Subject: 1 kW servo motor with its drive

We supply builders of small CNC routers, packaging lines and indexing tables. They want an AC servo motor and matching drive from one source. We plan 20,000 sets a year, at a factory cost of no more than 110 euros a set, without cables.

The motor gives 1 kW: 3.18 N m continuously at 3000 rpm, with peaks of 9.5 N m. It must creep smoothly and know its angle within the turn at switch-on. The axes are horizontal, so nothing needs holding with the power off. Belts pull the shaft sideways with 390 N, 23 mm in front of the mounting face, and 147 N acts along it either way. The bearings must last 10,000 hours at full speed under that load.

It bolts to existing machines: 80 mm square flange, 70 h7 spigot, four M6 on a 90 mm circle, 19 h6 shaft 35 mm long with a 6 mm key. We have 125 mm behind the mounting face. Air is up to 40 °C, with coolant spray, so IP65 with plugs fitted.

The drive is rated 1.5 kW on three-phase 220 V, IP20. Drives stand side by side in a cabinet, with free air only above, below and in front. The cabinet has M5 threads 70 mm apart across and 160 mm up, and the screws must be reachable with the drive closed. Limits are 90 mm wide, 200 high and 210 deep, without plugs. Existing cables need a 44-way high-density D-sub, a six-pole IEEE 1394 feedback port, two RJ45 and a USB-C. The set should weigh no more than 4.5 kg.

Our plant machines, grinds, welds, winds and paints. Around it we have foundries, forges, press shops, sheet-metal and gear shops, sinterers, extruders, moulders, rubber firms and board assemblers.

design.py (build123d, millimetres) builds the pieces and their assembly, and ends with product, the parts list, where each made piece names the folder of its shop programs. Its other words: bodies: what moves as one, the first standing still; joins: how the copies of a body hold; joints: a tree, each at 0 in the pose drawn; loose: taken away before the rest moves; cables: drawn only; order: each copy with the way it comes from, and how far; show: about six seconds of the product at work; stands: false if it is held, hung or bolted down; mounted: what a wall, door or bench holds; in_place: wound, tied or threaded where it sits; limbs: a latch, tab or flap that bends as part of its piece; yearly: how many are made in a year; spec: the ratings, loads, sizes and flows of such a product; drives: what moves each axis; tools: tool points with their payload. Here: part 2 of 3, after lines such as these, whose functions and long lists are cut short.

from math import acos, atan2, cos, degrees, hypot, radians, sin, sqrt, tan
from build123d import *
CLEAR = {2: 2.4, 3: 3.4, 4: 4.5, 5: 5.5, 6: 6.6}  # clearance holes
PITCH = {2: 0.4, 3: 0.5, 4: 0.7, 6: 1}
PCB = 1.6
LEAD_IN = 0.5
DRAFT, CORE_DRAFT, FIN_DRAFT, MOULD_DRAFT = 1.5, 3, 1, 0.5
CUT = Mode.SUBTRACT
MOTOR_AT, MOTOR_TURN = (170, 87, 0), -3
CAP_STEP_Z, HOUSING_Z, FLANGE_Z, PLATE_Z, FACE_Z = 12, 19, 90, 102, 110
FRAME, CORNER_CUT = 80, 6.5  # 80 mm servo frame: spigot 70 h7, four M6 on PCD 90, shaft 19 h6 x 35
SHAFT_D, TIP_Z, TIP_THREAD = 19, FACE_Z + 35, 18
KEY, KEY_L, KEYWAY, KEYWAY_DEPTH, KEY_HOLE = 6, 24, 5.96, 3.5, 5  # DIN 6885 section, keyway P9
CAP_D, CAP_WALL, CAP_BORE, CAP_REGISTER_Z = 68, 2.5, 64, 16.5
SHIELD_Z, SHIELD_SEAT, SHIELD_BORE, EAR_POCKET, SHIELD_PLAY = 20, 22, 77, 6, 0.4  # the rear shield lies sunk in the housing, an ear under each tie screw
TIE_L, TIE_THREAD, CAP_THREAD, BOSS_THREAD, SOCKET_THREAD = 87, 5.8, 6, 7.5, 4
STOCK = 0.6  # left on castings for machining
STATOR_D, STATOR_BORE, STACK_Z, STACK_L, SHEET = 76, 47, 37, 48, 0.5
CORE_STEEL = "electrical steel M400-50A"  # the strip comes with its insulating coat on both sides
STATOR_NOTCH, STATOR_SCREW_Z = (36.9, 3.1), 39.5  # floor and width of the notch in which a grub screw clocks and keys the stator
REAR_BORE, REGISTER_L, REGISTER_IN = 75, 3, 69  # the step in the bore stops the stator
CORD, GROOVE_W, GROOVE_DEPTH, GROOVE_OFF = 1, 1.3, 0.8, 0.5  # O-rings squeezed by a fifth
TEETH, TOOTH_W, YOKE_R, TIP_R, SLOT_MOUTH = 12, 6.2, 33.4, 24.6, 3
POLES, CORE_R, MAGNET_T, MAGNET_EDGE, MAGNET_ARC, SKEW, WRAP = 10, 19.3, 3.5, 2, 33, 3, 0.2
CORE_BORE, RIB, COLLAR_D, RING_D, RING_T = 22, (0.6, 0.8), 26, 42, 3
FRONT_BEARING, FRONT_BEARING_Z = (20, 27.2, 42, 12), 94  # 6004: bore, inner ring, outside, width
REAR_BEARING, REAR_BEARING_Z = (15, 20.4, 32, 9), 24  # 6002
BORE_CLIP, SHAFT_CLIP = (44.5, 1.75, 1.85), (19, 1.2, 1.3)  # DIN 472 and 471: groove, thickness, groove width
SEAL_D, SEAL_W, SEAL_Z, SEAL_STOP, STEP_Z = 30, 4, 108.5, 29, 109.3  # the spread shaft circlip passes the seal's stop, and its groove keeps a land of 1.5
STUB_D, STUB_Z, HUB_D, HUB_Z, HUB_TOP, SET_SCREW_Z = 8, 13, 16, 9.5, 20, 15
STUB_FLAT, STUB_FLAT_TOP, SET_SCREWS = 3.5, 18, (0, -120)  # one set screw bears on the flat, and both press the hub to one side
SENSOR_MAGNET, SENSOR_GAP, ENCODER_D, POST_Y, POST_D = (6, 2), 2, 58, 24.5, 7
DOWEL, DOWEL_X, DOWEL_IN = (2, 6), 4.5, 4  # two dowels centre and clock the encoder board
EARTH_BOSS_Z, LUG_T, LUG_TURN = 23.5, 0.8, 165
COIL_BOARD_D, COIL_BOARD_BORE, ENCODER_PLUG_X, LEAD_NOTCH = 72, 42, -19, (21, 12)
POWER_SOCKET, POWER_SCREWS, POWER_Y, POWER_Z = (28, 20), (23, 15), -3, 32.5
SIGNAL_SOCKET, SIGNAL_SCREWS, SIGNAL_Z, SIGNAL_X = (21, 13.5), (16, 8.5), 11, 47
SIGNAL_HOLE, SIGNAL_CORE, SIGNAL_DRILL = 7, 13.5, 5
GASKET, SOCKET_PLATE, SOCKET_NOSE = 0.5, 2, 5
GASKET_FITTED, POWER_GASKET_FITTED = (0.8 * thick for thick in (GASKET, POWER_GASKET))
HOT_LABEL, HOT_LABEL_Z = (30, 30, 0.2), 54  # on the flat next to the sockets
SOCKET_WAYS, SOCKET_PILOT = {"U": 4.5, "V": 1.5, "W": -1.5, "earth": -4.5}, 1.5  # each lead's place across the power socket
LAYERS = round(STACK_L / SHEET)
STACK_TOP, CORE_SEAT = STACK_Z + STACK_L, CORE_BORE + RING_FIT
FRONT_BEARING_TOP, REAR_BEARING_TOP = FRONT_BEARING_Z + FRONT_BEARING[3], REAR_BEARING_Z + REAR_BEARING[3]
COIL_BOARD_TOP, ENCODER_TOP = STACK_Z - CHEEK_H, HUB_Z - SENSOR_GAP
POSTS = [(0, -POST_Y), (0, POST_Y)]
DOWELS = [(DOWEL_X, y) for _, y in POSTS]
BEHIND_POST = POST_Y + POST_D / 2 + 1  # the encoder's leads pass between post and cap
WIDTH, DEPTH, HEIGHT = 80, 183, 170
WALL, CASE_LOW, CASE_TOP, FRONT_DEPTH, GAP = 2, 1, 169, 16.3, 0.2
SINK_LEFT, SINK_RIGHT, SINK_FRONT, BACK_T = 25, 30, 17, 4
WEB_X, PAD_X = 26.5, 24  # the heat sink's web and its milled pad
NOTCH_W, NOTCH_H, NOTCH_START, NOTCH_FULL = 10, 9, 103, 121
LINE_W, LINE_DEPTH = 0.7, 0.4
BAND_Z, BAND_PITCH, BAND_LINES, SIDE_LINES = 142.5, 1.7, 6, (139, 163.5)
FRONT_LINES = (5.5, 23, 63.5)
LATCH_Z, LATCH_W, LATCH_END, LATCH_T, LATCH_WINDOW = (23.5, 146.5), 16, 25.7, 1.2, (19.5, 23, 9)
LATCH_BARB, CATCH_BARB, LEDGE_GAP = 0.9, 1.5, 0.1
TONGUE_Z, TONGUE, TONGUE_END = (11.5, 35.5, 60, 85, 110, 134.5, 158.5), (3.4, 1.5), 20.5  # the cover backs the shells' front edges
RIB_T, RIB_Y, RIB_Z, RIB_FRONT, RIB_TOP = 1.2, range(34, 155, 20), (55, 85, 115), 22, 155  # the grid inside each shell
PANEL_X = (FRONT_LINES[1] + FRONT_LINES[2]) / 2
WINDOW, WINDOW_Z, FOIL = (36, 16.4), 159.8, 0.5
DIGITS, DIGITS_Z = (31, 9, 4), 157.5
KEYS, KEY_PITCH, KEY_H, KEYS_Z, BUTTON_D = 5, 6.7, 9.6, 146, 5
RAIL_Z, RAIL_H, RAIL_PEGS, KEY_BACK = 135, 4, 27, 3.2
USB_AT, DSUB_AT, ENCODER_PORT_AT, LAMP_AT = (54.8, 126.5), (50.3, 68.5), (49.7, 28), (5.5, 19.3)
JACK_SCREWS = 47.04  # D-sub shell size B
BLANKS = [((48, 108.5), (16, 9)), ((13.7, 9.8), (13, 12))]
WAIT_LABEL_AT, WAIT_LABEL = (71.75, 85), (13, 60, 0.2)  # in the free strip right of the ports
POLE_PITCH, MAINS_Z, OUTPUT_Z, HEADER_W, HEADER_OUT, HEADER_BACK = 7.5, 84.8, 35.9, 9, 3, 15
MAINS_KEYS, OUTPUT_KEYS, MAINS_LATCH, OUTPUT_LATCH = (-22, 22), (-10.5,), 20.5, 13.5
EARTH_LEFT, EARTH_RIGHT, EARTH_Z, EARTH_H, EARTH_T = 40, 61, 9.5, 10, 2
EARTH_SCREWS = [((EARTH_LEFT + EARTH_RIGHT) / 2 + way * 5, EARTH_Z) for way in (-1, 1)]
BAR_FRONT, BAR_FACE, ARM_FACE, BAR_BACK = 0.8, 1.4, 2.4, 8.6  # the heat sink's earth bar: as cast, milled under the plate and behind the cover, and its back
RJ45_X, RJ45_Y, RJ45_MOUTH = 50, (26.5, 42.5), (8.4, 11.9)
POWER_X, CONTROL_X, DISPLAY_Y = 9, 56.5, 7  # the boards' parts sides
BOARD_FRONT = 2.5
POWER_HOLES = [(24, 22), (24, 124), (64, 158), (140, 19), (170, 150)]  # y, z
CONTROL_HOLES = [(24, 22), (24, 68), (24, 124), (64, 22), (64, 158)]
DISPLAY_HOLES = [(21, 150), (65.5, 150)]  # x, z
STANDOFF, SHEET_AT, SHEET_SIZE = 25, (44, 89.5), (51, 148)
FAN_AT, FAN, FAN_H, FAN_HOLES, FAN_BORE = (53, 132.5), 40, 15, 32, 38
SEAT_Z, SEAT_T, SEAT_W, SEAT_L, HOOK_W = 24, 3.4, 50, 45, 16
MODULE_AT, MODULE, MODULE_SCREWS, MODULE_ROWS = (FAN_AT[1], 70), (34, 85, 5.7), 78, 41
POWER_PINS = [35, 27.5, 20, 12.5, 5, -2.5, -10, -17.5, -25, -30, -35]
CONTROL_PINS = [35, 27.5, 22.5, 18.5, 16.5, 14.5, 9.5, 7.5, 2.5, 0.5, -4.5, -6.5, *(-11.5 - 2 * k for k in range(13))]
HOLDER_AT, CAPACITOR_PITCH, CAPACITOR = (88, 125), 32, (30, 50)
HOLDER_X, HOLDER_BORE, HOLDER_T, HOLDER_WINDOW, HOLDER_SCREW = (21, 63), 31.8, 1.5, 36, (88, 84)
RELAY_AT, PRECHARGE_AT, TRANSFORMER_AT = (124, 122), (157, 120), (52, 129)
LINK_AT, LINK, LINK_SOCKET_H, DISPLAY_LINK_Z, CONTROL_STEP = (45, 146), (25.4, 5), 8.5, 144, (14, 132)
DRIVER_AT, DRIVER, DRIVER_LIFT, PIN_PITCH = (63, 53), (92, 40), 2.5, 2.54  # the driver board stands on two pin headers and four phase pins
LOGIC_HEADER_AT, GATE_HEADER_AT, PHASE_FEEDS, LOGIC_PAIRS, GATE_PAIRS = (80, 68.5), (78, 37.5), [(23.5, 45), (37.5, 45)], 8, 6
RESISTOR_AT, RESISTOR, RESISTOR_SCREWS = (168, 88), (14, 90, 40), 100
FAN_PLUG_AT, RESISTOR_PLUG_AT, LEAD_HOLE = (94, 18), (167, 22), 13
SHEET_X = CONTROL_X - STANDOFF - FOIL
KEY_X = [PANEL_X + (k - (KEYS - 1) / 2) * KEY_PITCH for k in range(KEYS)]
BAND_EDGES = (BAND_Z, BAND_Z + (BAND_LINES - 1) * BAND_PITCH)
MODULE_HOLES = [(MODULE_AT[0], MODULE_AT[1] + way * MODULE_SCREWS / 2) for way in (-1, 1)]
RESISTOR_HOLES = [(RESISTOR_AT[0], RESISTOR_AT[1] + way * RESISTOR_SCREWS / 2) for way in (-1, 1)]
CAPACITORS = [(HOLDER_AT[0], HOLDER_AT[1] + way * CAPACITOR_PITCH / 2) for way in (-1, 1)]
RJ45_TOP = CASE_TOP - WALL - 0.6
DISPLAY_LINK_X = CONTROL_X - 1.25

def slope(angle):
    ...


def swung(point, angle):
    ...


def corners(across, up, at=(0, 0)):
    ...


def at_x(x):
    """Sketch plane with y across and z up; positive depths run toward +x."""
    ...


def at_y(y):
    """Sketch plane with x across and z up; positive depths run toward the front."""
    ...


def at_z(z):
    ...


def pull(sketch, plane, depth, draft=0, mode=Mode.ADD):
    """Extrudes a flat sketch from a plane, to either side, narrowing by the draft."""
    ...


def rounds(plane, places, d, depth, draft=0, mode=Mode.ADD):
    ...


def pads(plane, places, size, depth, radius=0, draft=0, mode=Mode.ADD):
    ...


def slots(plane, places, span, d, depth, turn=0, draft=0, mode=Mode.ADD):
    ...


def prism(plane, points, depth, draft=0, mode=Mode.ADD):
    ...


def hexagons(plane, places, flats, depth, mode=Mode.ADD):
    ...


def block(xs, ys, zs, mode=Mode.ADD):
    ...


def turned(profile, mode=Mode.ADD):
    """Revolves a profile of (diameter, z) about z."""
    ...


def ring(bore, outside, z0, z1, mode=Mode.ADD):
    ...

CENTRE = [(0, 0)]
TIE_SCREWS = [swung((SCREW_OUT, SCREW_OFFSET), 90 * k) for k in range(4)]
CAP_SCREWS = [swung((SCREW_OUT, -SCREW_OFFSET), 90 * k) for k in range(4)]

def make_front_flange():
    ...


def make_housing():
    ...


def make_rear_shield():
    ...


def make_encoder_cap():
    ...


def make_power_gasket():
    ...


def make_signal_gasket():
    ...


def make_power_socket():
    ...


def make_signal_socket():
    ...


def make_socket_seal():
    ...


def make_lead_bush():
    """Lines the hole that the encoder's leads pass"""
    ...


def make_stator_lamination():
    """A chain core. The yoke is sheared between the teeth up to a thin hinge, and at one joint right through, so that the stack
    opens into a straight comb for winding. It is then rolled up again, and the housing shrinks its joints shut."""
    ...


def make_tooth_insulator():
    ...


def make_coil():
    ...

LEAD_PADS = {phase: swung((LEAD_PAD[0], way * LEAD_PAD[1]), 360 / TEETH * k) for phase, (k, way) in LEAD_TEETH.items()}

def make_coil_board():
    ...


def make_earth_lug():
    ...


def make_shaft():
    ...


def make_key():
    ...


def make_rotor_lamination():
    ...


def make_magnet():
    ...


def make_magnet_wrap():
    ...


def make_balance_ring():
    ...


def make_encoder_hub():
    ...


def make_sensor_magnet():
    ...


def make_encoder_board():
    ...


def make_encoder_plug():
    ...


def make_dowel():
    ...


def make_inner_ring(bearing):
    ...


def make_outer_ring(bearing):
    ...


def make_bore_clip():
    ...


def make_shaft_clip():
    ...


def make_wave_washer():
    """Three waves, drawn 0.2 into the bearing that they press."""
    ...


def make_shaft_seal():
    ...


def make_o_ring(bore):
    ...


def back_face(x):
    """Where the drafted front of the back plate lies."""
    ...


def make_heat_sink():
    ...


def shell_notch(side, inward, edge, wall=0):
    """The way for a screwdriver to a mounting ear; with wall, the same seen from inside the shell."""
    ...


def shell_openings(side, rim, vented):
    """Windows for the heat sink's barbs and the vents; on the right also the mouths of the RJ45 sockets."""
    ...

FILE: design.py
def half_shell(side, rim, notched, vented, rib_h, rib_low):
    inward = 1 if rim > side else -1
    front, skin = FRONT_DEPTH + GAP, at_x(side)
    with BuildPart() as shell:
        prism(at_z(CASE_LOW), [(side, front), (side, back_face(side) - GAP), (rim, back_face(rim) - GAP),
                               (rim, front + abs(rim - side) * slope(MOULD_DRAFT))], CASE_TOP - CASE_LOW)
        fillet([e for e in shell.edges().filter_by(Axis.Y) if abs(e.center().X - side) < 0.01], 0.8)
        with BuildPart(mode=CUT):
            pads(at_x(rim), [(DEPTH / 2, HEIGHT / 2)], (DEPTH + 4, CASE_TOP - CASE_LOW - 2 * WALL), side + inward * WALL - rim, draft=MOULD_DRAFT)
            add([shell_notch(side, inward, edge, WALL) for edge in notched], mode=CUT)
            pads(at_x(side + inward * WALL), [(front, z) for z in LATCH_Z], (2 * (LATCH_END + WALL - front), LATCH_W + 2 * WALL), inward, 3, 20, CUT)
        add([shell_notch(side, inward, edge) for edge in notched], mode=CUT)
        add(shell_openings(side, rim, vented), mode=CUT)
        inside = at_x(side + inward * WALL)
        pads(inside, [(y, (rib_low + RIB_TOP) / 2) for y in RIB_Y], (RIB_T, RIB_TOP - rib_low), inward * rib_h, draft=MOULD_DRAFT)
        pads(inside, [((RIB_FRONT + RIB_Y[-1]) / 2, z) for z in RIB_Z], (RIB_Y[-1] - RIB_FRONT, RIB_T), inward * rib_h, draft=MOULD_DRAFT)
        # Styling lines
        for k in range(BAND_LINES):
            end = SIDE_LINES[k in (0, BAND_LINES - 1)]
            pads(skin, [((front + end) / 2, BAND_Z + k * BAND_PITCH)], (end - front, LINE_W), inward * LINE_DEPTH, mode=CUT)
        pads(skin, [(y, HEIGHT / 2) for y in SIDE_LINES], (LINE_W, HEIGHT), inward * LINE_DEPTH, mode=CUT)
        pads(at_x(side + inward * NOTCH_W), [(y, z) for y in SIDE_LINES for z in notched], (LINE_W, 2 * NOTCH_H - 1), inward * LINE_DEPTH, mode=CUT)
        # Beds and barbs for the front cover's latches
        bed = side + inward * (LATCH_T + 0.1)
        pads(skin, [(front, z) for z in LATCH_Z], (2 * (LATCH_END + 0.6 - front), LATCH_W + 0.8), bed - side, 2.4, mode=CUT)
        start, end, high = LATCH_WINDOW
        for z in LATCH_Z:
            prism(at_z(z - high / 2 + 0.4), [(bed, start + 0.4), (bed - inward * LATCH_BARB, end - 1), (bed - inward * LATCH_BARB, end - 0.1), (bed, end - 0.1)], high - 0.8)
    return shell.part


RIGHT_SHELL = (WIDTH, SINK_RIGHT, [CASE_TOP], True, 6, 32)  # its ribs begin above the fan
LEFT_SHELL = (0, SINK_LEFT, [CASE_LOW, CASE_TOP], False, 3, 15)


def make_right_shell():
    return half_shell(*RIGHT_SHELL)


def make_left_shell():
    return half_shell(*LEFT_SHELL)


def pole_places(poles):
    return [(k - (poles - 1) / 2) * POLE_PITCH for k in range(poles)]


def header_length(poles):
    return poles * POLE_PITCH


def make_front_cover():
    face, size, middle = at_y(0), (WIDTH, CASE_TOP - CASE_LOW), [(WIDTH / 2, HEIGHT / 2)]
    start, end, high = LATCH_WINDOW
    with BuildPart() as cover:
        pads(at_y(FRONT_DEPTH), middle, size, FRONT_DEPTH, 1, MOULD_DRAFT)
        fillet(cover.edges().group_by(Axis.Y)[0], 0.6)
        pads(at_y(FRONT_DEPTH), middle, [side - 2 * WALL for side in size], FRONT_DEPTH - WALL, 0.6, MOULD_DRAFT, CUT)
        for side, inward in ((0, 1), (WIDTH, -1)):
            pads(at_x(side), [(FRONT_DEPTH / 2, z) for z in BAND_EDGES], (FRONT_DEPTH, LINE_W), inward * (LINE_DEPTH + 0.1), mode=CUT)
            with BuildSketch(at_x(side)) as latches:
                with Locations(*[((FRONT_DEPTH + LATCH_END) / 2, z) for z in LATCH_Z]):
                    Rectangle(LATCH_END - FRONT_DEPTH, LATCH_W)
                fillet(latches.vertices().group_by(Axis.X)[-1], 2)
                with Locations(*[((start + end) / 2, z) for z in LATCH_Z]):
                    Rectangle(end - start, high, mode=CUT)
            extrude(amount=inward * LATCH_T)
            bed = side + inward * LATCH_T
            prism(Plane.XY, [(bed, FRONT_DEPTH), (bed, LATCH_END + 1), (bed - inward * 0.15, LATCH_END + 1)], HEIGHT, mode=CUT)  # draft
            wall, back = side + inward * WALL, side + inward * (WALL + LEDGE_GAP)
            with BuildPart():  # tongues, with a lead-in
                pads(at_y(WALL), [(wall + inward * (TONGUE[0] - 0.5) / 2, z) for z in TONGUE_Z], (TONGUE[0] + 0.5, TONGUE[1]), WALL - TONGUE_END, draft=MOULD_DRAFT)
                prism(Plane.XY, [(side, FRONT_DEPTH), (back, FRONT_DEPTH), (back + inward * 0.05, TONGUE_END - 1.8), (back + inward * 1.2, TONGUE_END), (side, TONGUE_END)], HEIGHT, mode=CUT)
        # Styling lines, and the outlines of two blanked ports
        pads(face, [(x, HEIGHT / 2) for x in FRONT_LINES], (LINE_W, HEIGHT), -LINE_DEPTH, mode=CUT)
        pads(face, [(PANEL_X, KEYS_Z + way * 4.2) for way in (-1, 1)], (FRONT_LINES[2] - FRONT_LINES[1], LINE_W), -LINE_DEPTH, mode=CUT)
        with BuildSketch(face):
            for place, (across, up) in BLANKS:
                with Locations(place):
                    RectangleRounded(across + LINE_W, up + LINE_W, 1.2)
                    RectangleRounded(across - LINE_W, up - LINE_W, 0.5, mode=CUT)
        extrude(amount=-0.8, mode=CUT)
        # Display and keys
        pads(face, [(PANEL_X, WINDOW_Z)], [side + GAP for side in WINDOW], -FOIL, 0.6, mode=CUT)
        pads(face, [(PANEL_X, DIGITS_Z)], DIGITS[:2], -WALL, 0.5, mode=CUT)
        pads(face, [(PANEL_X, KEYS_Z)], (KEYS * KEY_PITCH, KEY_H + 0.5), -WALL, 0.4, mode=CUT)
        # Ports
        pads(face, [USB_AT], (7.6, 13.4), -0.8, 3, 10, CUT)  # takes the largest USB-C overmould, 6.5 x 12.35
        pads(face, [USB_AT], (3.8, 9.5), -WALL, 1.7, mode=CUT)
        pads(face, [DSUB_AT], (9.4, 48), -WALL, 1.5, mode=CUT)
        rounds(face, [(DSUB_AT[0], DSUB_AT[1] + way * JACK_SCREWS / 2) for way in (-1, 1)], 6.4, -WALL, mode=CUT)
        pads(face, [ENCODER_PORT_AT], (14.4, 9.8), -WALL, 0.5, mode=CUT)
        pads(face, [ENCODER_PORT_AT], (20.5, 5.4), -WALL, 0.5, mode=CUT)
        pads(face, [((EARTH_LEFT + EARTH_RIGHT) / 2, EARTH_Z)], (EARTH_RIGHT - EARTH_LEFT + 0.8, EARTH_H + 0.8), -WALL, 1, mode=CUT)
        pads(face, [LAMP_AT], (2.6, 2.6), -WALL, 0.3, mode=CUT)
        for z, poles, keys in ((MAINS_Z, 9, MAINS_KEYS), (OUTPUT_Z, 4, OUTPUT_KEYS)):
            pads(face, [(POWER_X + HEADER_W / 2, z)], (HEADER_W + 1, header_length(poles) + 1), -WALL, mode=CUT)
            pads(face, [(POWER_X + HEADER_W, z + key) for key in keys], (4.6, 5), -WALL, 1, mode=CUT)
        # Bosses of the display board and pegs of the key strip
        rounds(at_y(WALL), DISPLAY_HOLES, 5, WALL - DISPLAY_Y, 1)
        rounds(at_y(DISPLAY_Y), DISPLAY_HOLES, 1.75, DISPLAY_Y - 1.3, mode=CUT)
        rounds(at_y(WALL), [(PANEL_X + way * RAIL_PEGS / 2, RAIL_Z) for way in (-1, 1)], 1.5, -1.6, 1)
    return cover.part


def make_key_strip():
    with BuildPart() as strip:
        pads(at_y(KEY_BACK), [(x, KEYS_Z) for x in KEY_X], (KEY_PITCH - 0.7, KEY_H), KEY_BACK, 0.4, 2)
        rounds(at_y(0), [(x, KEYS_Z) for x in KEY_X], BUTTON_D, 1.1, 3)
        fillet(strip.edges().group_by(Axis.Y)[0], 0.6)
        pads(at_y(KEY_BACK), [(PANEL_X, RAIL_Z)], (KEYS * KEY_PITCH, RAIL_H), KEY_BACK - WALL, 0.5)
        pads(at_y(KEY_BACK), [(x, (RAIL_Z + KEYS_Z) / 2) for x in KEY_X], (2, KEYS_Z - RAIL_Z), 1.1)  # hinge arms
        pads(at_y(KEY_BACK), [(x, KEYS_Z + way * 2.1) for x in KEY_X for way in (-1, 1)], (3.4, 2.6), 2, draft=1, mode=CUT)  # cored
        rounds(at_y(KEY_BACK), [(PANEL_X + way * RAIL_PEGS / 2, RAIL_Z) for way in (-1, 1)], 1.7, KEY_BACK, mode=CUT)
    return strip.part


def make_display_window():
    with BuildPart() as window:
        pads(Plane.XY, CENTRE, WINDOW, FOIL, 0.5)
    return window.part


def make_earth_plate():
    """The plated face between the earth leads' copper lugs and the aluminium bar. It stands proud of the cover, so that a lug lies flat."""
    with BuildPart() as plate:
        pads(Plane.XY, [((EARTH_LEFT + EARTH_RIGHT) / 2, EARTH_Z)], (EARTH_RIGHT - EARTH_LEFT, EARTH_H), EARTH_T, 1)
        rounds(Plane.XY, EARTH_SCREWS, CLEAR[4], EARTH_T, mode=CUT)
    return plate.part


# ---------------------------------------------------------------- Inside the drive
def make_insulating_sheet():
    with BuildPart() as sheet:
        pads(Plane.XY, [SHEET_AT], SHEET_SIZE, FOIL, 3)
        pads(Plane.XY, [LINK_AT], [side + 2 for side in LINK], FOIL, 1, mode=CUT)
        rounds(Plane.XY, CONTROL_HOLES, CLEAR[3], FOIL, mode=CUT)
    return sheet.part


def make_capacitor_holder():
    """Keeps the live cans from leaning, and from the earthed heat sink and the control board."""
    seat, outside, draft = at_x(SINK_RIGHT), HOLDER_BORE + 2 * HOLDER_T, 0.7
    ends = (HOLDER_SCREW[1], HOLDER_AT[1] + (CAPACITOR_PITCH + outside) / 2)
    with BuildPart() as holder:
        for x in HOLDER_X:
            slots(seat, [HOLDER_AT], CAPACITOR_PITCH, outside, x - SINK_RIGHT, 90, draft)
        slots(seat, [(HOLDER_AT[0], sum(ends) / 2)], ends[1] - ends[0], 9, HOLDER_T, 90)
        slots(at_x(HOLDER_X[0]), [HOLDER_AT], CAPACITOR_PITCH, HOLDER_BORE, HOLDER_X[1] - HOLDER_X[0], 90, draft, CUT)
        chamfer(holder.faces().sort_by(Axis.X)[0].inner_wires()[0].edges(), LEAD_IN)
        rounds(seat, [HOLDER_SCREW], CLEAR[3], HOLDER_T, mode=CUT)
    return holder.part


HOOK_IN = SEAT_W / 2 - 0.1  # the seat narrows toward the hooks by its draft
HOOK_Z = FAN_H + SEAT_T - 0.2


def make_fan_case():
    with BuildPart() as case:
        with BuildSketch():
            RectangleRounded(FAN + 2, SEAT_W + 3.8, 3)
            Circle(FAN_BORE / 2, mode=CUT)
            for radius, mode in ((15, Mode.ADD), (13, CUT), (9, Mode.ADD)):  # guard ring and middle disc
                Circle(radius, mode=mode)
            for turn in (45, 135):
                Rectangle(FAN, WALL, rotation=turn)
            with Locations((0, HOOK_IN - 1), (0, 1 - HOOK_IN)):  # windows under the hooks
                Rectangle(HOOK_W, 2, mode=CUT)
        extrude(amount=-WALL)
        rounds(Plane.XY, corners(FAN_HOLES, FAN_HOLES), 3.1, 2.5, CORE_DRAFT)
        for way in (-1, 1):
            pads(Plane.XY, [(0, way * (HOOK_IN + 0.9))], (HOOK_W, 1.8), HOOK_Z + 2.5, draft=MOULD_DRAFT)
            prism(at_x(1 - HOOK_W / 2), [(way * (HOOK_IN + 0.5), HOOK_Z), (way * (HOOK_IN - 1), HOOK_Z), (way * (HOOK_IN - 1), HOOK_Z + 0.6),
                                        (way * (HOOK_IN + 0.5), HOOK_Z + 2.5)], HOOK_W - 2)
    return case.part


def make_fan_frame():
    with BuildPart() as frame:
        pads(Plane.XY, CENTRE, (FAN, FAN), FAN_H, 3)
        rounds(Plane.XY, CENTRE, FAN_BORE, FAN_H, mode=CUT)
        rounds(Plane.XY, corners(FAN_HOLES, FAN_HOLES), CLEAR[3], FAN_H, mode=CUT)
        rounds(at_z(FAN_H), CENTRE, 20, -2)
        for size in ((FAN, 2), (2, FAN)):
            pads(at_z(FAN_H), CENTRE, size, -2)
        rounds(at_z(FAN_H), CENTRE, 8, -11)
    return frame.part


def make_fan_rotor():
    with BuildPart() as rotor:
        ring(0, 20, 1, FAN_H - 2.5)
        with PolarLocations(13.5, 7):
            with Locations(Location((0, 0, 6.7), (45, 0, 0))):
                Box(9, 10, 0.8)
        ring(0, 8.1, FAN_H - 11.05, FAN_H, CUT)
    return rotor.part


POWER_OUTLINE = [(BOARD_FRONT, 6), (98, 6), (114, 14), (175, 14), (175, 156), (114, 156), (98, 164), (BOARD_FRONT, 164)]
CONTROL_OUTLINE = [(17, BOARD_FRONT), (CONTROL_STEP[1], BOARD_FRONT), CONTROL_STEP[::-1], (166, CONTROL_STEP[0]), (166, 70), (17, 70)]  # z, y
DISPLAY_OUTLINE = [(17, 138), (69.5, 138), (69.5, 165), (17, 165)]
DSUB_ROW, RJ45_PEGS = 13.4, [(-4.7, -5.7), (-4.7, 5.7)]
TERMINAL_ROW, TERMINAL_HOLE, BLADE_HOLE, PHASE_HOLE, PIN_HOLE, PIN_TAIL = 11, 1.7, 2.3, 1.8, 1, 1.2
PHASE_PINS = [(y + way * PIN_PITCH, z) for y, z in PHASE_FEEDS for way in (-1, 1)]
ACCESS_D = 10.5  # the module's screws pass the power board with their washers
MODULE_LEGS = ((-1, POWER_PINS, 2, BLADE_HOLE), (1, CONTROL_PINS[:3], 2, BLADE_HOLE), (1, CONTROL_PINS[3:], 0.6, PIN_HOLE))  # side, places, width, hole


def make_power_board():
    with BuildPart() as board:
        prism(Plane.XY, POWER_OUTLINE, PCB)
        rounds(Plane.XY, POWER_HOLES, 3.2, PCB, mode=CUT)
        rounds(Plane.XY, MODULE_HOLES, ACCESS_D, PCB, mode=CUT)
        for way, pins, _, hole in MODULE_LEGS:
            rounds(Plane.XY, [(MODULE_AT[0] + way * MODULE_ROWS / 2, MODULE_AT[1] + z) for z in pins], hole, PCB, mode=CUT)
        rounds(Plane.XY, [(TERMINAL_ROW, z + pole) for z, poles in ((MAINS_Z, 9), (OUTPUT_Z, 4)) for pole in pole_places(poles)], TERMINAL_HOLE, PCB, mode=CUT)
        rounds(Plane.XY, [(y + way * 5, z) for y, z in CAPACITORS for way in (-1, 1)], 2, PCB, mode=CUT)  # snap-in pins, 10 apart
        rounds(Plane.XY, PHASE_PINS, PHASE_HOLE, PCB, mode=CUT)
    return board.part


def make_driver_board():
    with BuildPart() as board:
        pads(Plane.XY, [DRIVER_AT], DRIVER, PCB)
        rounds(Plane.XY, PHASE_PINS, PHASE_HOLE, PCB, mode=CUT)
    return board.part


def make_control_board():
    with BuildPart() as board:
        prism(Plane.XY, CONTROL_OUTLINE, PCB)
        pegs = [(DSUB_AT[1] + way * JACK_SCREWS / 2, DSUB_ROW) for way in (-1, 1)] + [(RJ45_TOP + z, y + across) for y in RJ45_Y for z, across in RJ45_PEGS]
        rounds(Plane.XY, [hole[::-1] for hole in CONTROL_HOLES] + pegs, 3.2, PCB, mode=CUT)
    return board.part


def make_display_board():
    with BuildPart() as board:
        prism(Plane.XY, DISPLAY_OUTLINE, PCB)
        rounds(Plane.XY, DISPLAY_HOLES, CLEAR[2], PCB, mode=CUT)
    return board.part


def make_power_module():
    top = PAD_X - POWER_X
    with BuildPart() as module:
        pads(at_z(top), CENTRE, MODULE[:2], -MODULE[2], 1.5)
        rounds(at_z(top), [(0, way * MODULE_SCREWS / 2) for way in (-1, 1)], CLEAR[4], -MODULE[2], mode=CUT)
        for way, pins, wide, _ in MODULE_LEGS:
            feet = [(way * MODULE_ROWS / 2, y) for y in pins]
            pads(at_z(top - 3), [(way * (MODULE_ROWS / 2 - 2), y) for y in pins], (4.5, wide), -0.5)
            pads(at_z(-PCB), feet, (0.5, wide), PCB + top - 3)
            pads(at_z(-PCB), feet, (0.5, wide), -PIN_TAIL, draft=7)
    return module.part


def make_link_capacitor():
    with BuildPart() as can:
        rounds(Plane.XY, CENTRE, *CAPACITOR)
        fillet(can.edges().sort_by(Axis.Z)[-1], 1.5)
        ring(CAPACITOR[0] - 1.5, CAPACITOR[0], 3, 5, CUT)
    return can.part


def make_part_body(size, radius=0.3):
    """The plain body of a soldered part or a label."""
    with BuildPart() as body:
        pads(Plane.XY, CENTRE, size[:2], size[2], radius)
    return body.part


def make_transformer():
    with BuildPart() as transformer:
        pads(Plane.XY, [(0, -9), (0, 9)], (20, 4), 4)
        pads(at_z(3), CENTRE, (20, 20), 7)
        pads(at_z(1), CENTRE, (15, 13), 11, 1)
    return transformer.part


def make_pin_header(pairs):
    """The carrier of a 2.54 mm pin header with two rows."""
    return make_part_body((pairs * PIN_PITCH, 2 * PIN_PITCH, DRIVER_LIFT))


def make_phase_pin():
    """Carries a phase's current between two boards, which its collar holds apart."""
    tail = PCB + PIN_TAIL
    with BuildPart() as pin:
        rounds(Plane.XY, CENTRE, 3, DRIVER_LIFT)
        rounds(at_z(-tail), CENTRE, PHASE_HOLE - 0.2, DRIVER_LIFT + 2 * tail)
    return pin.part


def make_board_link():
    """Stacking header: two carriers on twenty long pins."""
    reach = CONTROL_X - POWER_X - LINK_SOCKET_H
    with BuildPart() as link:
        pads(Plane.XY, CENTRE, LINK, 2.5)
        pads(at_z(reach), CENTRE, LINK, -2.5)
        with BuildSketch():
            with GridLocations(PIN_PITCH, PIN_PITCH, 10, 2):
                Rectangle(0.64, 0.64)
        extrude(amount=reach + 5)
    return link.part


def make_link_socket():
    with BuildPart() as socket:
        pads(Plane.XY, CENTRE, LINK, LINK_SOCKET_H)
        with BuildSketch():
            with GridLocations(PIN_PITCH, PIN_PITCH, 10, 2):
                Rectangle(0.9, 0.64)  # the contacts grip two sides of a pin
        extrude(amount=6, mode=CUT)
    return socket.part


DISPLAY_PINS = [(0, (k - 1.5) * 2.54) for k in range(4)]


def make_display_header():
    carrier = CONTROL_STEP[0] - DISPLAY_Y - PCB
    with BuildPart() as header:
        pads(Plane.XY, CENTRE, (2.5, 10.2), -carrier)
        pads(Plane.XY, DISPLAY_PINS, (0.64, 0.64), -carrier - 5)
    return header.part


def make_display_socket():
    with BuildPart() as socket:
        pads(Plane.XY, CENTRE, (2.5, 10.2), -LINK_SOCKET_H)
        pads(Plane.XY, DISPLAY_PINS, (0.9, 0.64), -6, mode=CUT)
    return socket.part


def make_key_switch():
    with BuildPart() as switch:
        pads(Plane.XY, CENTRE, (3.5, 4.7), 2)
        rounds(Plane.XY, CENTRE, 2, 3.5)
    return switch.part


def make_braking_resistor():
    with BuildPart() as resistor:
        pads(Plane.XY, CENTRE, RESISTOR[:2], RESISTOR[2])
        pads(Plane.XY, CENTRE, (RESISTOR[0] - 2, RESISTOR_SCREWS + 10), 2, 2)
        rounds(Plane.XY, [(0, way * RESISTOR_SCREWS / 2) for way in (-1, 1)], CLEAR[4], 2, mode=CUT)
        pads(at_y(RESISTOR[1] / 2), [(way * RESISTOR[0] / 2, z) for way in (-1, 1) for z in range(8, RESISTOR[2], 6)], (2, 2), RESISTOR[1], mode=CUT)
    return resistor.part


# ---------------------------------------------------------------- Sockets of the drive; z points out of the front
def make_terminal_header(poles, keys, latch):
    places = [(0, pole) for pole in pole_places(poles)]
    mouth = at_z(HEADER_OUT)
    with BuildPart() as header:
        pads(mouth, CENTRE, (HEADER_W, header_length(poles)), -HEADER_OUT - HEADER_BACK)
        pads(mouth, [(HEADER_W / 2, y) for y in keys], (3.6, 4), -10, 0.8)
        pads(mouth, CENTRE, (HEADER_W - 1.8, header_length(poles) - 1.6), -11, mode=CUT)
        pads(mouth, [(HEADER_W / 2 - 0.5, y) for y in keys], (3, 2.2), -9, mode=CUT)
        pads(mouth, [(1.8, y + POLE_PITCH / 2) for _, y in places[:-1]], (4, 0.8), -11)  # barriers
        pads(mouth, [(0.9 - HEADER_W / 2, y + way * 1.5) for _, y in places for way in (-1, 1)], (1.4, 1.2), -11)  # coding ribs
        pads(mouth, [(-HEADER_W / 2, 0)], (3.4, latch), -HEADER_OUT - 1, mode=CUT)  # room for the plug's latch
        pads(at_z(HEADER_OUT - 11), places, (1.2, 1.2), 6)
    return header.part


def d_shape(plane, across, long, depth, mode=Mode.ADD):
    narrow = long - 2 * across * slope(10)
    with BuildSketch() as sketch:
        Polygon((-across / 2, -long / 2), (across / 2, -narrow / 2), (across / 2, narrow / 2), (-across / 2, long / 2), align=None)
        fillet(sketch.vertices(), across / 2 - 1.6)
    return pull(sketch.sketch, plane, depth, mode=mode)


DSUB_INSERT, DSUB_OUT = (6.9, 38.2), 4.5


def make_dsub_shell():
    posts, back = [(0, way * JACK_SCREWS / 2) for way in (-1, 1)], -WALL - 0.1
    with BuildPart() as shell:
        pads(at_z(back), CENTRE, (2 * (CONTROL_X - DSUB_AT[0]), 53), -14, 1)
        d_shape(at_z(back), 7.9, 39.3, DSUB_OUT - back)
        d_shape(at_z(back), *DSUB_INSERT, DSUB_OUT - back, CUT)
        hexagons(at_z(back), posts, 4.75, DSUB_OUT + 0.5 - back)
        rounds(at_z(DSUB_OUT + 0.5), posts, 2.6, -5, mode=CUT)  # 4-40 UNC
    return shell.part


def make_dsub_insert():
    contacts = [(x, (k - (count - 1) / 2) * 2.29 + shift) for x, count, shift in ((-1.98, 15, 0.57), (0, 15, -0.57), (1.98, 14, -0.57)) for k in range(count)]
    with BuildPart() as insert:
        d_shape(at_z(DSUB_OUT), *DSUB_INSERT, -DSUB_OUT - WALL - 0.1)
        rounds(at_z(DSUB_OUT), contacts, 1.2, -5, mode=CUT)
    return insert.part


def make_encoder_port():
    """IEEE 1394, six poles, its long side level."""
    half = CONTROL_X - ENCODER_PORT_AT[0]
    with BuildPart() as port:
        with BuildSketch(at_z(1)) as mouth:
            Rectangle(2 * half, 8.4)
            chamfer(mouth.vertices().group_by(Axis.X)[-1], 2.6)
            fillet(mouth.vertices(), 1.2)
        extrude(amount=-15)
        with BuildSketch(at_z(1)):
            offset(mouth.sketch_local, -0.8, mode=Mode.ADD)
        extrude(amount=-9, mode=CUT)
    return port.part


def make_encoder_port_insert():
    with BuildPart() as insert:
        with BuildSketch(at_z(-8)) as floor:
            Rectangle(2 * (CONTROL_X - ENCODER_PORT_AT[0]) - 1.7, 6.7)
            chamfer(floor.vertices().group_by(Axis.X)[-1], 2.2)
            fillet(floor.vertices(), 0.5)
        extrude(amount=8)
        pads(Plane.XY, [(-0.8, 0)], (9, 5.4), -7, 1, mode=CUT)
        pads(at_z(-7), [(-0.5, 0)], (7, 1.6), 6.5)  # tongue
    return insert.part


def make_usb_socket():
    """USB type C."""
    with BuildPart() as socket:
        pads(at_z(-0.9), CENTRE, (3.2, 8.9), -7.4, 1.5)
        block((0, CONTROL_X - USB_AT[0]), (-3, 3), (-8.3, -BOARD_FRONT - 0.5))
        pads(at_z(-0.9), CENTRE, (2.6, 8.3), -6.2, 1.2, mode=CUT)
        pads(at_z(-7.1), CENTRE, (0.7, 6.7), 4.5)
    return socket.part


def make_charge_lamp():
    with BuildPart() as lamp:
        pads(at_z(-5), CENTRE, (2 * (POWER_X - PCB - LAMP_AT[0]), 4.4), -5)
        rounds(at_z(-5), CENTRE, 2.4, 4)
        fillet(lamp.edges().sort_by(Axis.Z)[-1], 1)
    return lamp.part


def make_rj45_socket():
    with BuildPart() as socket:
        pads(Plane.XY, CENTRE, (2 * (CONTROL_X - RJ45_X), 15.6), -16)
        pads(Plane.XY, CENTRE, RJ45_MOUTH, -12, mode=CUT)
        pads(Plane.XY, [(-RJ45_MOUTH[0] / 2, 0)], (3, 4), -12, mode=CUT)  # latch way
    return socket.part


def make_dust_plug():
    top = CASE_TOP - RJ45_TOP
    with BuildPart() as plug:
        pads(Plane.XY, CENTRE, [side + 0.06 for side in RJ45_MOUTH], -6, 0.5)
        pads(Plane.XY, CENTRE, (11.4, 13), top, 0.5)
        pads(at_z(top), [(1.5, 0)], (4, 2), 2.6)
        pads(at_z(top + 2.6), [(1, 0)], (5.4, 3), 1, 0.5)  # pull tab
    return plug.part


# ---------------------------------------------------------------- Fasteners
def make_cap_screw(size, length):
    head, socket = {2: (3.8, 1.5), 3: (5.5, 2.5)}[size]
    with BuildPart() as screw:
        turned([(0, -length), (0.76 * size, -length), (size, 0.12 * size - length), (size, 0), (head, 0), (head, 0.9 * size), (head - 0.2 * size, size), (0, size)])
        hexagons(at_z(size), CENTRE, socket, -0.55 * size, CUT)
    return screw.part


def make_pan_screw(size, length):
    head, high = {2.2: (4.2, 1.8), 3: (5.6, 2.4), 4: (8, 3.1)}[size]
    with BuildPart() as screw:
        turned([(0, -length), (0.76 * size, -length), (size, 0.12 * size - length), (size, 0), (head, 0), (head, high), (0, high)])
        fillet(screw.edges().filter_by(GeomType.CIRCLE).sort_by(Axis.Z)[-1], 0.52 * high)
        for arm in ((0.55 * head, 0.13 * head), (0.13 * head, 0.55 * head)):
            pads(at_z(high), CENTRE, arm, -0.6 * high, mode=CUT)
    return screw.part


def make_set_screw(length):
    with BuildPart() as screw:
        turned([(0, -length), (2.3, -length), (3, 0.36 - length), (3, 0), (0, 0)])
        hexagons(Plane.XY, CENTRE, 1.5, -0.39 * length, CUT)
    return screw.part


M4_SCREW, MODULE_SCREW, LUG_SCREW = (4, 10), (4, 14), (3, 8)
WASHERS = {3: [(6, 0.5)], 4: [(9, 0.8), (7, 1)]}  # across and thick: a toothed washer on M3, a plain and a spring washer on M4


def under_head(size):
    return sum(thick for _, thick in WASHERS[size])


def make_sems_screw(size, length):
    """A pan head screw whose washers are captive; z = 0 is the face that bears on the work."""
    with BuildPart() as screw:
        add(Pos(Z=under_head(size)) * make_pan_screw(size, length))
        z = 0
        for across, thick in WASHERS[size]:
            ring(size - 1, across, z, z + thick)
            z += thick
    return screw.part


def make_standoff():
    with BuildPart() as standoff:
        hexagons(Plane.XY, CENTRE, 5.5, STANDOFF)
        rounds(Plane.XY, CENTRE, 3, -6)
        rounds(at_z(STANDOFF), CENTRE, 3, -8, mode=CUT)
    return standoff.part


# ---------------------------------------------------------------- Assembly
MOTOR = Location(MOTOR_AT, (0, 0, MOTOR_TURN))
OVER = Rot(180, 0, 0)


def on_axis(z, turn=0):
    return MOTOR * Location((0, 0, z), (0, 0, turn))


def on(plane, place=(0, 0)):
    return plane.location * Pos(*place)


if __name__ == "__main__":
    stator_lamination, rotor_lamination = make_stator_lamination(), make_rotor_lamination()
    insulator, coil, magnet, balance_ring = make_tooth_insulator(), make_coil(), make_magnet(), make_balance_ring()
    tie_screw, cap_screw, socket_screw, set_screw = make_cap_screw(3, TIE_L), make_cap_screw(3, 12), make_cap_screw(2, 5), make_set_screw(4)
    phase_pin = make_phase_pin()
    m3_screw, display_screw = make_pan_screw(3, 8), make_pan_screw(2.2, 6.5)
    m4_screw, module_screw = make_sems_screw(*M4_SCREW), make_sems_screw(*MODULE_SCREW)
    dowel, standoff, capacitor, key_switch = make_dowel(), make_standoff(), make_link_capacitor(), make_key_switch()
    rj45_socket, dust_plug = make_rj45_socket(), make_dust_plug()
    power_seat, signal_seat = MOTOR * on(at_x(FRAME / 2), (POWER_Y, POWER_Z)), MOTOR * on(at_x(SIGNAL_X), (0, SIGNAL_Z))
    power_side, front = at_x(POWER_X), at_y(0)

    assembly = Compound(children=[
        Location() * make_heat_sink(),  # Heat sink-1
        Location() * make_right_shell(),  # Right shell-1
        Location() * make_left_shell(),  # Left shell-1
        Location() * make_front_cover(),  # Front cover-1
        Location() * make_key_strip(),  # Key strip-1
        on(at_y(FOIL), (PANEL_X, WINDOW_Z)) * make_display_window(),  # Display window-1
        on(front, WAIT_LABEL_AT) * make_part_body(WAIT_LABEL),  # Wait label-1
        on(at_y(BAR_FACE)) * make_earth_plate(),  # Earth plate-1
        *[on(at_y(BAR_FACE - EARTH_T), place) * m4_screw for place in EARTH_SCREWS],  # Earth screw
        on(power_side, MODULE_AT) * make_power_module(),  # Power module-1
        *[on(at_x(PAD_X - MODULE[2]), hole) * OVER * module_screw for hole in MODULE_HOLES],  # Module screw
        on(at_x(POWER_X - PCB)) * make_power_board(),  # Power board-1
        *[on(at_x(POWER_X - PCB), hole) * OVER * m3_screw for hole in POWER_HOLES],  # Power board screw
        on(front, (POWER_X + HEADER_W / 2, MAINS_Z)) * make_terminal_header(9, MAINS_KEYS, MAINS_LATCH),  # Mains terminal-1
        on(front, (POWER_X + HEADER_W / 2, OUTPUT_Z)) * make_terminal_header(4, OUTPUT_KEYS, OUTPUT_LATCH),  # Output terminal-1
        on(front, LAMP_AT) * make_charge_lamp(),  # Charge lamp-1
        *[on(power_side, place) * capacitor for place in CAPACITORS],  # Link capacitor
        Location() * make_capacitor_holder(),  # Capacitor holder-1
        on(at_x(SINK_RIGHT + HOLDER_T), HOLDER_SCREW) * m3_screw,  # Holder screw-1
        on(power_side, RELAY_AT) * make_part_body((29, 12.7, 15.7)),  # Relay-1
        on(power_side, PRECHARGE_AT) * make_part_body((35, 9.5, 9.5)),  # Precharge resistor-1
        on(power_side, TRANSFORMER_AT) * make_transformer(),  # Transformer-1
        on(power_side, FAN_PLUG_AT) * make_part_body((7.4, 5.8, 9.8)),  # Fan plug-1

        on(power_side, RESISTOR_PLUG_AT) * make_part_body((10, 7, 11)),  # Resistor plug-1
        on(power_side, LINK_AT) * make_board_link(),  # Board link-1
        on(power_side, LOGIC_HEADER_AT) * make_pin_header(LOGIC_PAIRS),  # Logic header-1
        on(power_side, GATE_HEADER_AT) * make_pin_header(GATE_PAIRS),  # Gate header-1
        *[on(power_side, place) * phase_pin for place in PHASE_PINS],  # Phase pin
        on(at_x(POWER_X + DRIVER_LIFT)) * make_driver_board(),  # Driver board-1
        on(at_x(SINK_RIGHT), RESISTOR_AT) * make_braking_resistor(),  # Braking resistor-1
        *[on(at_x(SINK_RIGHT + 2), hole) * m4_screw for hole in RESISTOR_HOLES],  # Resistor screw
        on(at_z(SEAT_Z - FAN_H), FAN_AT) * make_fan_frame(),  # Fan frame-1
        on(at_z(SEAT_Z - FAN_H), FAN_AT) * make_fan_rotor(),  # Fan rotor-1
        on(at_z(SEAT_Z - FAN_H), FAN_AT) * make_fan_case(),  # Fan case-1
        on(at_x(SHEET_X)) * make_insulating_sheet(),  # Insulating sheet-1
        *[on(at_x(SHEET_X + FOIL), hole) * standoff for hole in CONTROL_HOLES],  # Standoff
        on(Plane((CONTROL_X + PCB, 0, 0), (0, 0, 1), (-1, 0, 0))) * make_control_board(),  # Control board-1
        *[on(at_x(CONTROL_X + PCB), hole) * m3_screw for hole in CONTROL_HOLES],  # Control board screw
        on(at_x(CONTROL_X - LINK_SOCKET_H), LINK_AT) * make_link_socket(),  # Link socket-1
        on(front, DSUB_AT) * make_dsub_shell(),  # Control port-1
        on(front, DSUB_AT) * make_dsub_insert(),  # Control port insert-1
        on(front, ENCODER_PORT_AT) * make_encoder_port(),  # Feedback port-1
        on(front, ENCODER_PORT_AT) * make_encoder_port_insert(),  # Feedback port insert-1
        on(front, USB_AT) * make_usb_socket(),  # USB socket-1
        *[on(at_z(RJ45_TOP), (RJ45_X, y)) * rj45_socket for y in RJ45_Y],  # RJ45 socket
        *[on(at_z(RJ45_TOP), (RJ45_X, y)) * dust_plug for y in RJ45_Y],  # Dust cap
        on(at_y(CONTROL_STEP[0]), (DISPLAY_LINK_X, DISPLAY_LINK_Z)) * make_display_socket(),  # Display socket-1
        on(at_y(DISPLAY_Y + PCB)) * make_display_board(),  # Display board-1
        on(at_y(DISPLAY_Y + PCB), (DISPLAY_LINK_X, DISPLAY_LINK_Z)) * make_display_header(),  # Display header-1
        on(at_y(DISPLAY_Y), (PANEL_X, DIGITS_Z)) * make_part_body(DIGITS),  # Digits-1
        *[on(at_y(DISPLAY_Y), (x, KEYS_Z)) * key_switch for x in KEY_X],  # Key switch
        *[on(at_y(DISPLAY_Y + PCB), hole) * OVER * display_screw for hole in DISPLAY_HOLES],  # Display screw
        MOTOR * make_housing(),  # Housing-1
        MOTOR * on(at_y(-FRAME / 2), (0, HOT_LABEL_Z)) * make_part_body(HOT_LABEL),  # Hot label-1
        MOTOR * make_front_flange(),  # Front flange-1
        MOTOR * make_rear_shield(),  # Rear shield-1
        MOTOR * make_encoder_cap(),  # Encoder cap-1
        *[MOTOR * on(at_z(SHIELD_Z), place) * OVER * tie_screw for place in TIE_SCREWS],  # Tie screw
        *[MOTOR * on(at_z(CAP_STEP_Z), place) * OVER * cap_screw for place in CAP_SCREWS],  # Cap screw
        on_axis(FLANGE_Z - GROOVE_OFF - GROOVE_W / 2) * make_o_ring(STATOR_D),  # Front O-ring-1
        on_axis(SHIELD_SEAT + GROOVE_OFF + GROOVE_W / 2) * make_o_ring(REAR_BORE),  # Rear O-ring-1
        on_axis(HOUSING_Z - GROOVE_OFF - GROOVE_W / 2) * make_o_ring(CAP_BORE),  # Cap O-ring-1
        power_seat * make_power_gasket(),  # Power gasket-1
        power_seat * Pos(Z=POWER_GASKET_FITTED) * make_power_socket(),  # Power socket-1
        *[power_seat * Pos(*hole, POWER_GASKET_FITTED + SOCKET_PLATE) * socket_screw for hole in corners(*POWER_SCREWS)],  # Socket screw
        signal_seat * Pos(Z=-SIGNAL_CORE) * make_lead_bush(),  # Lead grommet-1
        signal_seat * make_signal_gasket(),  # Signal gasket-1
        signal_seat * Pos(Z=GASKET_FITTED) * make_signal_socket(),  # Signal socket-1
        signal_seat * Pos(Z=GASKET_FITTED + SOCKET_PLATE) * make_socket_seal(),  # Socket seal-1
        *[signal_seat * Pos(*hole, GASKET_FITTED + SOCKET_PLATE) * socket_screw for hole in corners(*SIGNAL_SCREWS)],  # Socket screw
        *[on_axis(STACK_Z + k * SHEET) * stator_lamination for k in range(LAYERS)],  # Stator lamination
        MOTOR * on(at_x(STATOR_NOTCH[0] + 3), (0, STATOR_SCREW_Z)) * make_set_screw(3),  # Stator screw-1
        *[on_axis(STACK_TOP, 360 / TEETH * k) * insulator for k in range(TEETH)],  # Tooth insulator
        *[on_axis(STACK_Z, 360 / TEETH * k) * OVER * insulator for k in range(TEETH)],  # Tooth insulator
        *[on_axis(STACK_Z, 360 / TEETH * k) * coil for k in range(TEETH)],  # Coil
        on_axis(COIL_BOARD_TOP) * OVER * make_coil_board(),  # Coil board-1
        on_axis(EARTH_BOSS_Z) * Pos(*POSTS[0]) * Rot(Z=LUG_TURN) * make_earth_lug(),  # Earth lug-1
        on_axis(EARTH_BOSS_Z + LUG_T) * Pos(*POSTS[0]) * make_sems_screw(*LUG_SCREW),  # Lug screw-1
        MOTOR * make_shaft(),  # Shaft-1
        on_axis(TIP_Z) * Pos(SHAFT_D / 2 - KEYWAY_DEPTH + KEY / 2, 0) * make_key(),  # Shaft key-1
        *[on_axis(STACK_Z + k * SHEET, SKEW * (k >= LAYERS / 2)) * rotor_lamination for k in range(LAYERS)],  # Rotor lamination
        *[on_axis(STACK_Z + row * STACK_L / 2, 360 / POLES * k + row * SKEW) * magnet for row in (0, 1) for k in range(POLES)],  # Magnet
        on_axis(STACK_Z) * make_magnet_wrap(),  # Magnet wrap-1
        *[on_axis(z) * balance_ring for z in (STACK_Z - RING_T, STACK_TOP)],  # Balance ring
        on_axis(FRONT_BEARING_Z) * make_inner_ring(FRONT_BEARING),  # Front bearing inner-1
        on_axis(FRONT_BEARING_Z) * make_outer_ring(FRONT_BEARING),  # Front bearing outer-1
        on_axis(REAR_BEARING_Z) * make_inner_ring(REAR_BEARING),  # Rear bearing inner-1
        on_axis(REAR_BEARING_Z) * make_outer_ring(REAR_BEARING),  # Rear bearing outer-1
        on_axis(FRONT_BEARING_Z - BORE_CLIP[1]) * make_bore_clip(),  # Bore circlip-1
        on_axis(FRONT_BEARING_TOP) * make_shaft_clip(),  # Shaft circlip-1
        on_axis(SHIELD_SEAT) * make_wave_washer(),  # Wave washer-1
        on_axis(SEAL_Z) * make_shaft_seal(),  # Shaft seal-1
        MOTOR * make_encoder_hub(),  # Encoder hub-1
        *[on_axis(SET_SCREW_Z, turn) * on(at_x(seat + 4)) * set_screw for turn, seat in zip(SET_SCREWS, (STUB_FLAT, STUB_D / 2 - 0.01))],  # Set screw
        on_axis(HUB_Z) * make_sensor_magnet(),  # Sensor magnet-1
        on_axis(ENCODER_TOP - PCB) * make_encoder_board(),  # Encoder board-1
        on_axis(ENCODER_TOP) * Pos(ENCODER_PLUG_X, 0) * Rot(Z=180) * make_encoder_plug(),  # Encoder plug-1
        *[on_axis(ENCODER_TOP + DOWEL_IN - DOWEL[1]) * Pos(*place) * dowel for place in DOWELS],  # Dowel
        *[on_axis(ENCODER_TOP - PCB) * Pos(*post) * OVER * m3_screw for post in POSTS],  # Encoder screw
    ])


# ---------------------------------------------------------------- Product
def in_motor(x, y, z):
    return list((MOTOR * Pos(x, y, z)).position)


def outward(turn=0):
    """A radial way of the motor, counted from the sockets' side."""
    return [*swung((1, 0), MOTOR_TURN + turn), 0]


def copies(name, last, first=1):
    return [f"{name}-{k}" for k in range(first, last + 1)]


def made(folder, material, finish, **more):
    return {"folder": folder, "material": material, "finish": finish, **more}


def bought(name, material, finish, grams, **more):
    return {"bought": name, "material": material, "finish": finish, "grams": grams, **more}


def put(names, way=None, travel=30):
    return {"put": [names] if isinstance(names, str) else names, **({"from": way, "travel": travel} if way else {})}


def group(name, *steps):
    return {"group": name, "steps": list(steps)}


def stacked(name, piece):
    return group(name, put(f"{piece}-1"), *[put(copy, UP, 5) for copy in copies(piece, LAYERS, 2)])


def lead(d, colour, *points):
    return {"d": d, "finish": f"{colour} plastic", "through": [["frame", list(point), way] for point, way in points]}


def round_the_axis(radius, z, *angles):
    """Points of a lead that runs anticlockwise inside the motor."""
    return [(in_motor(*swung((radius, 0), a), z), outward(a + 90)) for a in angles]


def power_lead(colour, way, radius, last, *end):
    """From a way of the power socket, in a loop on the rear shield's floor that lets its contact reach out of the slot."""
    x, y = FRAME / 2 + POWER_GASKET_FITTED - SOCKET_PILOT, POWER_Y + SOCKET_WAYS[way]
    return lead(1.8, colour, (in_motor(x, y, LEAD_Z), outward(180)), *round_the_axis(radius, LEAD_Z, 14),
                *round_the_axis(radius, LOOP_Z, *range(45, last + 1, 15)), *end)


def up_to_pad(phase):
    x, y = LEAD_PADS[phase]  # the coil board lies face down
    return *round_the_axis(hypot(x, y), LOOP_Z, degrees(atan2(-y, x)) - 10), (in_motor(x, -y, COIL_BOARD_TOP - PCB), UP)


def signal_lead(colour, way):
    """From the signal socket, in a service loop that lets the plug go in while the cap is held aside. It lies behind a post, which keeps it off the hub."""
    y, z = corners(1.2, 1.2, (0, SIGNAL_Z))[way]
    plug_y = 1.25 * (1.5 - way)
    return lead(1, colour, *[(in_motor(x, y, z), outward(180)) for x in (SIGNAL_X - 1.1, ENCODER_D / 2)], (in_motor(23 + y, 4 + y, z), outward(120)),
                (in_motor(12 + y, 24 + y, z), outward(120)), *[(in_motor(x, BEHIND_POST + y, z), outward(180)) for x in (DOWEL_X, 0)],
                (in_motor(-20 - y, 17 + y, z), outward(215)), (in_motor(-27 - 0.9 * way, 6.5, z), outward(270)),
                (in_motor(ENCODER_PLUG_X - 4, plug_y, ENCODER_TOP + 2.5), outward()))


def sems(size, length, washers, grams):
    return bought(f"pan head screw M{size} x {length} with captive {washers}", "steel", "nickel", grams, threads=[
        {"male": True, "d": size, "pitch": PITCH[size], "from": [0, 0, 0], "to": [0, 0, under_head(size) - length]}])


UP, DOWN, LEFT, RIGHT, FRONT, BACK = [0, 0, 1], [0, 0, -1], [-1, 0, 0], [1, 0, 0], [0, -1, 0], [0, 1, 0]
CASE_GREY, MOTOR_GREY, BLACK = "#475253 plastic", "#3d4447 paint", "black plastic"
FAN_UNIT, DSUB_UNIT, FEEDBACK_UNIT = "brushless fan motor with impeller, 40 x 40 x 15, 5 V 1 W", "D-sub HD44 socket, right angle, with jack screws", "IEEE 1394 socket, 6 poles, upright"
SIGNAL_UNIT = "servo signal socket, 8 ways, 30 V 1 A, with sealing ring"
LEAD_Z, LOOP_Z, LUG_END = COIL_BOARD_TOP - PCB - 1.8, SHIELD_SEAT + STOCK + 1, swung((10, 0), LUG_TURN)
POWER_PARTS = ["Power module-1", "Mains terminal-1", "Output terminal-1", *copies("Link capacitor", 2), "Relay-1", "Precharge resistor-1", "Transformer-1",
               "Fan plug-1", "Resistor plug-1", "Board link-1"]
DRIVER_PINS = ["Logic header-1", "Gate header-1", *copies("Phase pin", len(PHASE_PINS))]
CONTROL_PARTS = ["Link socket-1", "USB socket-1", *copies("RJ45 socket", 2), "Display socket-1"]
DISPLAY_PARTS = ["Digits-1", *copies("Key switch", KEYS)]

product = {
    "name": "AC servo motor, 1 kW, with its 220 V drive",
    "yearly": 20000,
    "pieces": {
        "Heat sink": made("heat_sink", "aluminium A380", "aluminium"),
        "Right shell": made("right_shell", "PC-ABS V0", CASE_GREY),
        "Left shell": made("left_shell", "PC-ABS V0", CASE_GREY),
        "Front cover": made("front_cover", "PC-ABS V0", CASE_GREY),
        "Key strip": made("key_strip", "PC-ABS V0", "#353c3e plastic"),
        "Display window": made("display_window", "PC", "#141418 plastic"),
        "Earth plate": made("earth_plate", "steel DC01", "nickel"),
        "Fan case": made("fan_case", "PC-ABS V0", BLACK),
        "Capacitor holder": made("capacitor_holder", "PC-ABS V0", BLACK),
        "Insulating sheet": made("insulating_sheet", "PC V0", "white plastic"),
        "Power board": made("power_board", "FR4", "green"),
        "Driver board": made("driver_board", "FR4", "green"),
        "Control board": made("control_board", "FR4", "green"),
        "Display board": made("display_board", "FR4", "green"),
        "Housing": made("housing", "aluminium 6063-T6", MOTOR_GREY),
        "Front flange": made("front_flange", "aluminium A380", MOTOR_GREY),
        "Rear shield": made("rear_shield", "aluminium A380", "aluminium"),
        "Encoder cap": made("encoder_cap", "aluminium A380", MOTOR_GREY),
        "Power gasket": made("power_gasket", "rubber NBR", "black rubber"),
        "Signal gasket": made("signal_gasket", "rubber NBR", "black rubber"),
        "Stator lamination": made("stator_lamination", CORE_STEEL, "steel"),
        "Rotor lamination": made("rotor_lamination", CORE_STEEL, "steel"),
        "Tooth insulator": made("tooth_insulator", "PA6-GF30 V0", "white plastic"),
        "Coil board": made("coil_board", "FR4", "green"),
        "Shaft": made("shaft", "steel C45", "steel"),
        "Shaft key": made("shaft_key", "steel C45", "steel"),
        "Balance ring": made("balance_ring", "aluminium 6061-T6", "aluminium"),
        "Encoder hub": made("encoder_hub", "aluminium 6061-T6", "aluminium"),
        "Encoder board": made("encoder_board", "FR4", "green"),
        "Coil": bought("enamelled copper winding wire 0.9 mm, class F, 33 turns over slot paper", "copper", "copper", 23.5),
        "Magnet": bought("NdFeB N42SH arc magnet 12 x 3.5 x 24", "NdFeB", "nickel", 6.5),
        "Magnet wrap": bought("glass fibre banding tape 0.2 mm, resin impregnated", "fabric", "#d9d2a8 plastic", 2.5),
        "Sensor magnet": bought("NdFeB N35SH encoder magnet 6 x 2, diametrically magnetised", "NdFeB", "nickel", 0.4),
        "Front bearing inner": {"bought": "BEARING 6004"},
        "Front bearing outer": {"bought": "BEARING 6004"},
        "Rear bearing inner": {"bought": "BEARING 6002"},
        "Rear bearing outer": {"bought": "BEARING 6002"},
        "Bore circlip": bought("circlip DIN 472 42 x 1.75", "spring steel", "blackened steel", 5.4, flexible=True),
        "Shaft circlip": bought("circlip DIN 471 20 x 1.2", "spring steel", "blackened steel", 1.5, flexible=True),
        "Wave washer": bought("wave spring washer for a 32 mm bearing, 3 mm free, 70 N", "spring steel", "blackened steel", 0.7, flexible=True),
        "Shaft seal": bought("radial shaft seal 19 x 30 x 4, to order", "rubber NBR", "black rubber", 3),
        "Front O-ring": {"bought": "ORING 74x1"},
        "Rear O-ring": {"bought": "ORING 73x1"},
        "Cap O-ring": {"bought": "ORING 62x1"},
        "Power socket": bought("servo power socket, 4 + 2 ways, 250 V 20 A", "PA6-GF30 V0", BLACK, 6),
        "Signal socket": bought(SIGNAL_UNIT, "PA6-GF30 V0", BLACK, 2.5),
        "Socket seal": bought(SIGNAL_UNIT, "silicone", "#2f7a3c plastic", 0.1),
        "Lead grommet": bought("push-in grommet for a 5 mm hole", "silicone", "black rubber", 0.1),
        "Hot label": bought("self-adhesive aluminium warning label 30 x 30, hot surface, for 150 C", "aluminium", "#e8b400 paint", 0.5),
        "Encoder plug": bought("JST GH header with plug, 4 poles", "PA6 V0", "white plastic", 0.3),
        "Earth lug": bought("ring terminal M3, 1 mm2", "copper", "tin", 0.6),
        "Power module": bought("IGBT power module 600 V 50 A with rectifier and brake chopper", "epoxy", BLACK, 40),
        "Mains terminal": bought("pluggable terminal header, 9 poles, 7.5 mm, 400 V 20 A", "PA6 V0", BLACK, 12),
        "Output terminal": bought("pluggable terminal header, 4 poles, 7.5 mm, 400 V 20 A", "PA6 V0", BLACK, 5),
        "Charge lamp": bought("red indicator LED in right-angle holder, 2 V 2 mA", "PC", "#4a1010 plastic", 0.2),
        "Link capacitor": bought("snap-in electrolytic capacitor 680 uF 400 V, 30 x 50", "aluminium", BLACK, 55),
        "Relay": bought("PCB relay 16 A 250 V, coil 5 V", "PBT-GF30 V0", BLACK, 13),
        "Precharge resistor": bought("cement resistor 47 ohm, 100 J surge, 35 x 9.5 x 9.5", "ceramic", "white plastic", 8),
        "Transformer": bought("flyback transformer EFD20, 84 : 4 turns, output 5 V 2 A", "ferrite", "yellow plastic", 14),
        "Fan plug": bought("JST XH header with plug, 2 poles", "PA6 V0", "white plastic", 0.5),
        "Resistor plug": bought("keyed header with plug, 2 poles, 6 mm, 400 V 10 A", "PA6 V0", "white plastic", 1.2),
        "Board link": bought("stacking pin header 2 x 10, 2.54 mm", "PBT-GF30 V0", BLACK, 4),
        "Logic header": bought("pin header 2 x 8, 2.54 mm", "PBT-GF30 V0", BLACK, 1),
        "Gate header": bought("pin header 2 x 6, 2.54 mm", "PBT-GF30 V0", BLACK, 0.8),
        "Phase pin": bought("board-to-board solder pin 1.6 mm, collar 3 x 2.5, 20 A", "brass", "tin", 0.25),
        "Link socket": bought("pin socket 2 x 10, 2.54 mm", "PBT-GF30 V0", BLACK, 1.6),
        "Braking resistor": bought("aluminium-clad braking resistor 50 ohm 50 W, with built-in thermal fuse for 400 V DC and leads", "aluminium", "aluminium", 115),
        "Fan frame": bought(FAN_UNIT, "PBT-GF30 V0", BLACK, 15),
        "Fan rotor": bought(FAN_UNIT, "PBT-GF30 V0", BLACK, 7),
        "Control port": bought(DSUB_UNIT, "steel", "nickel", 17),
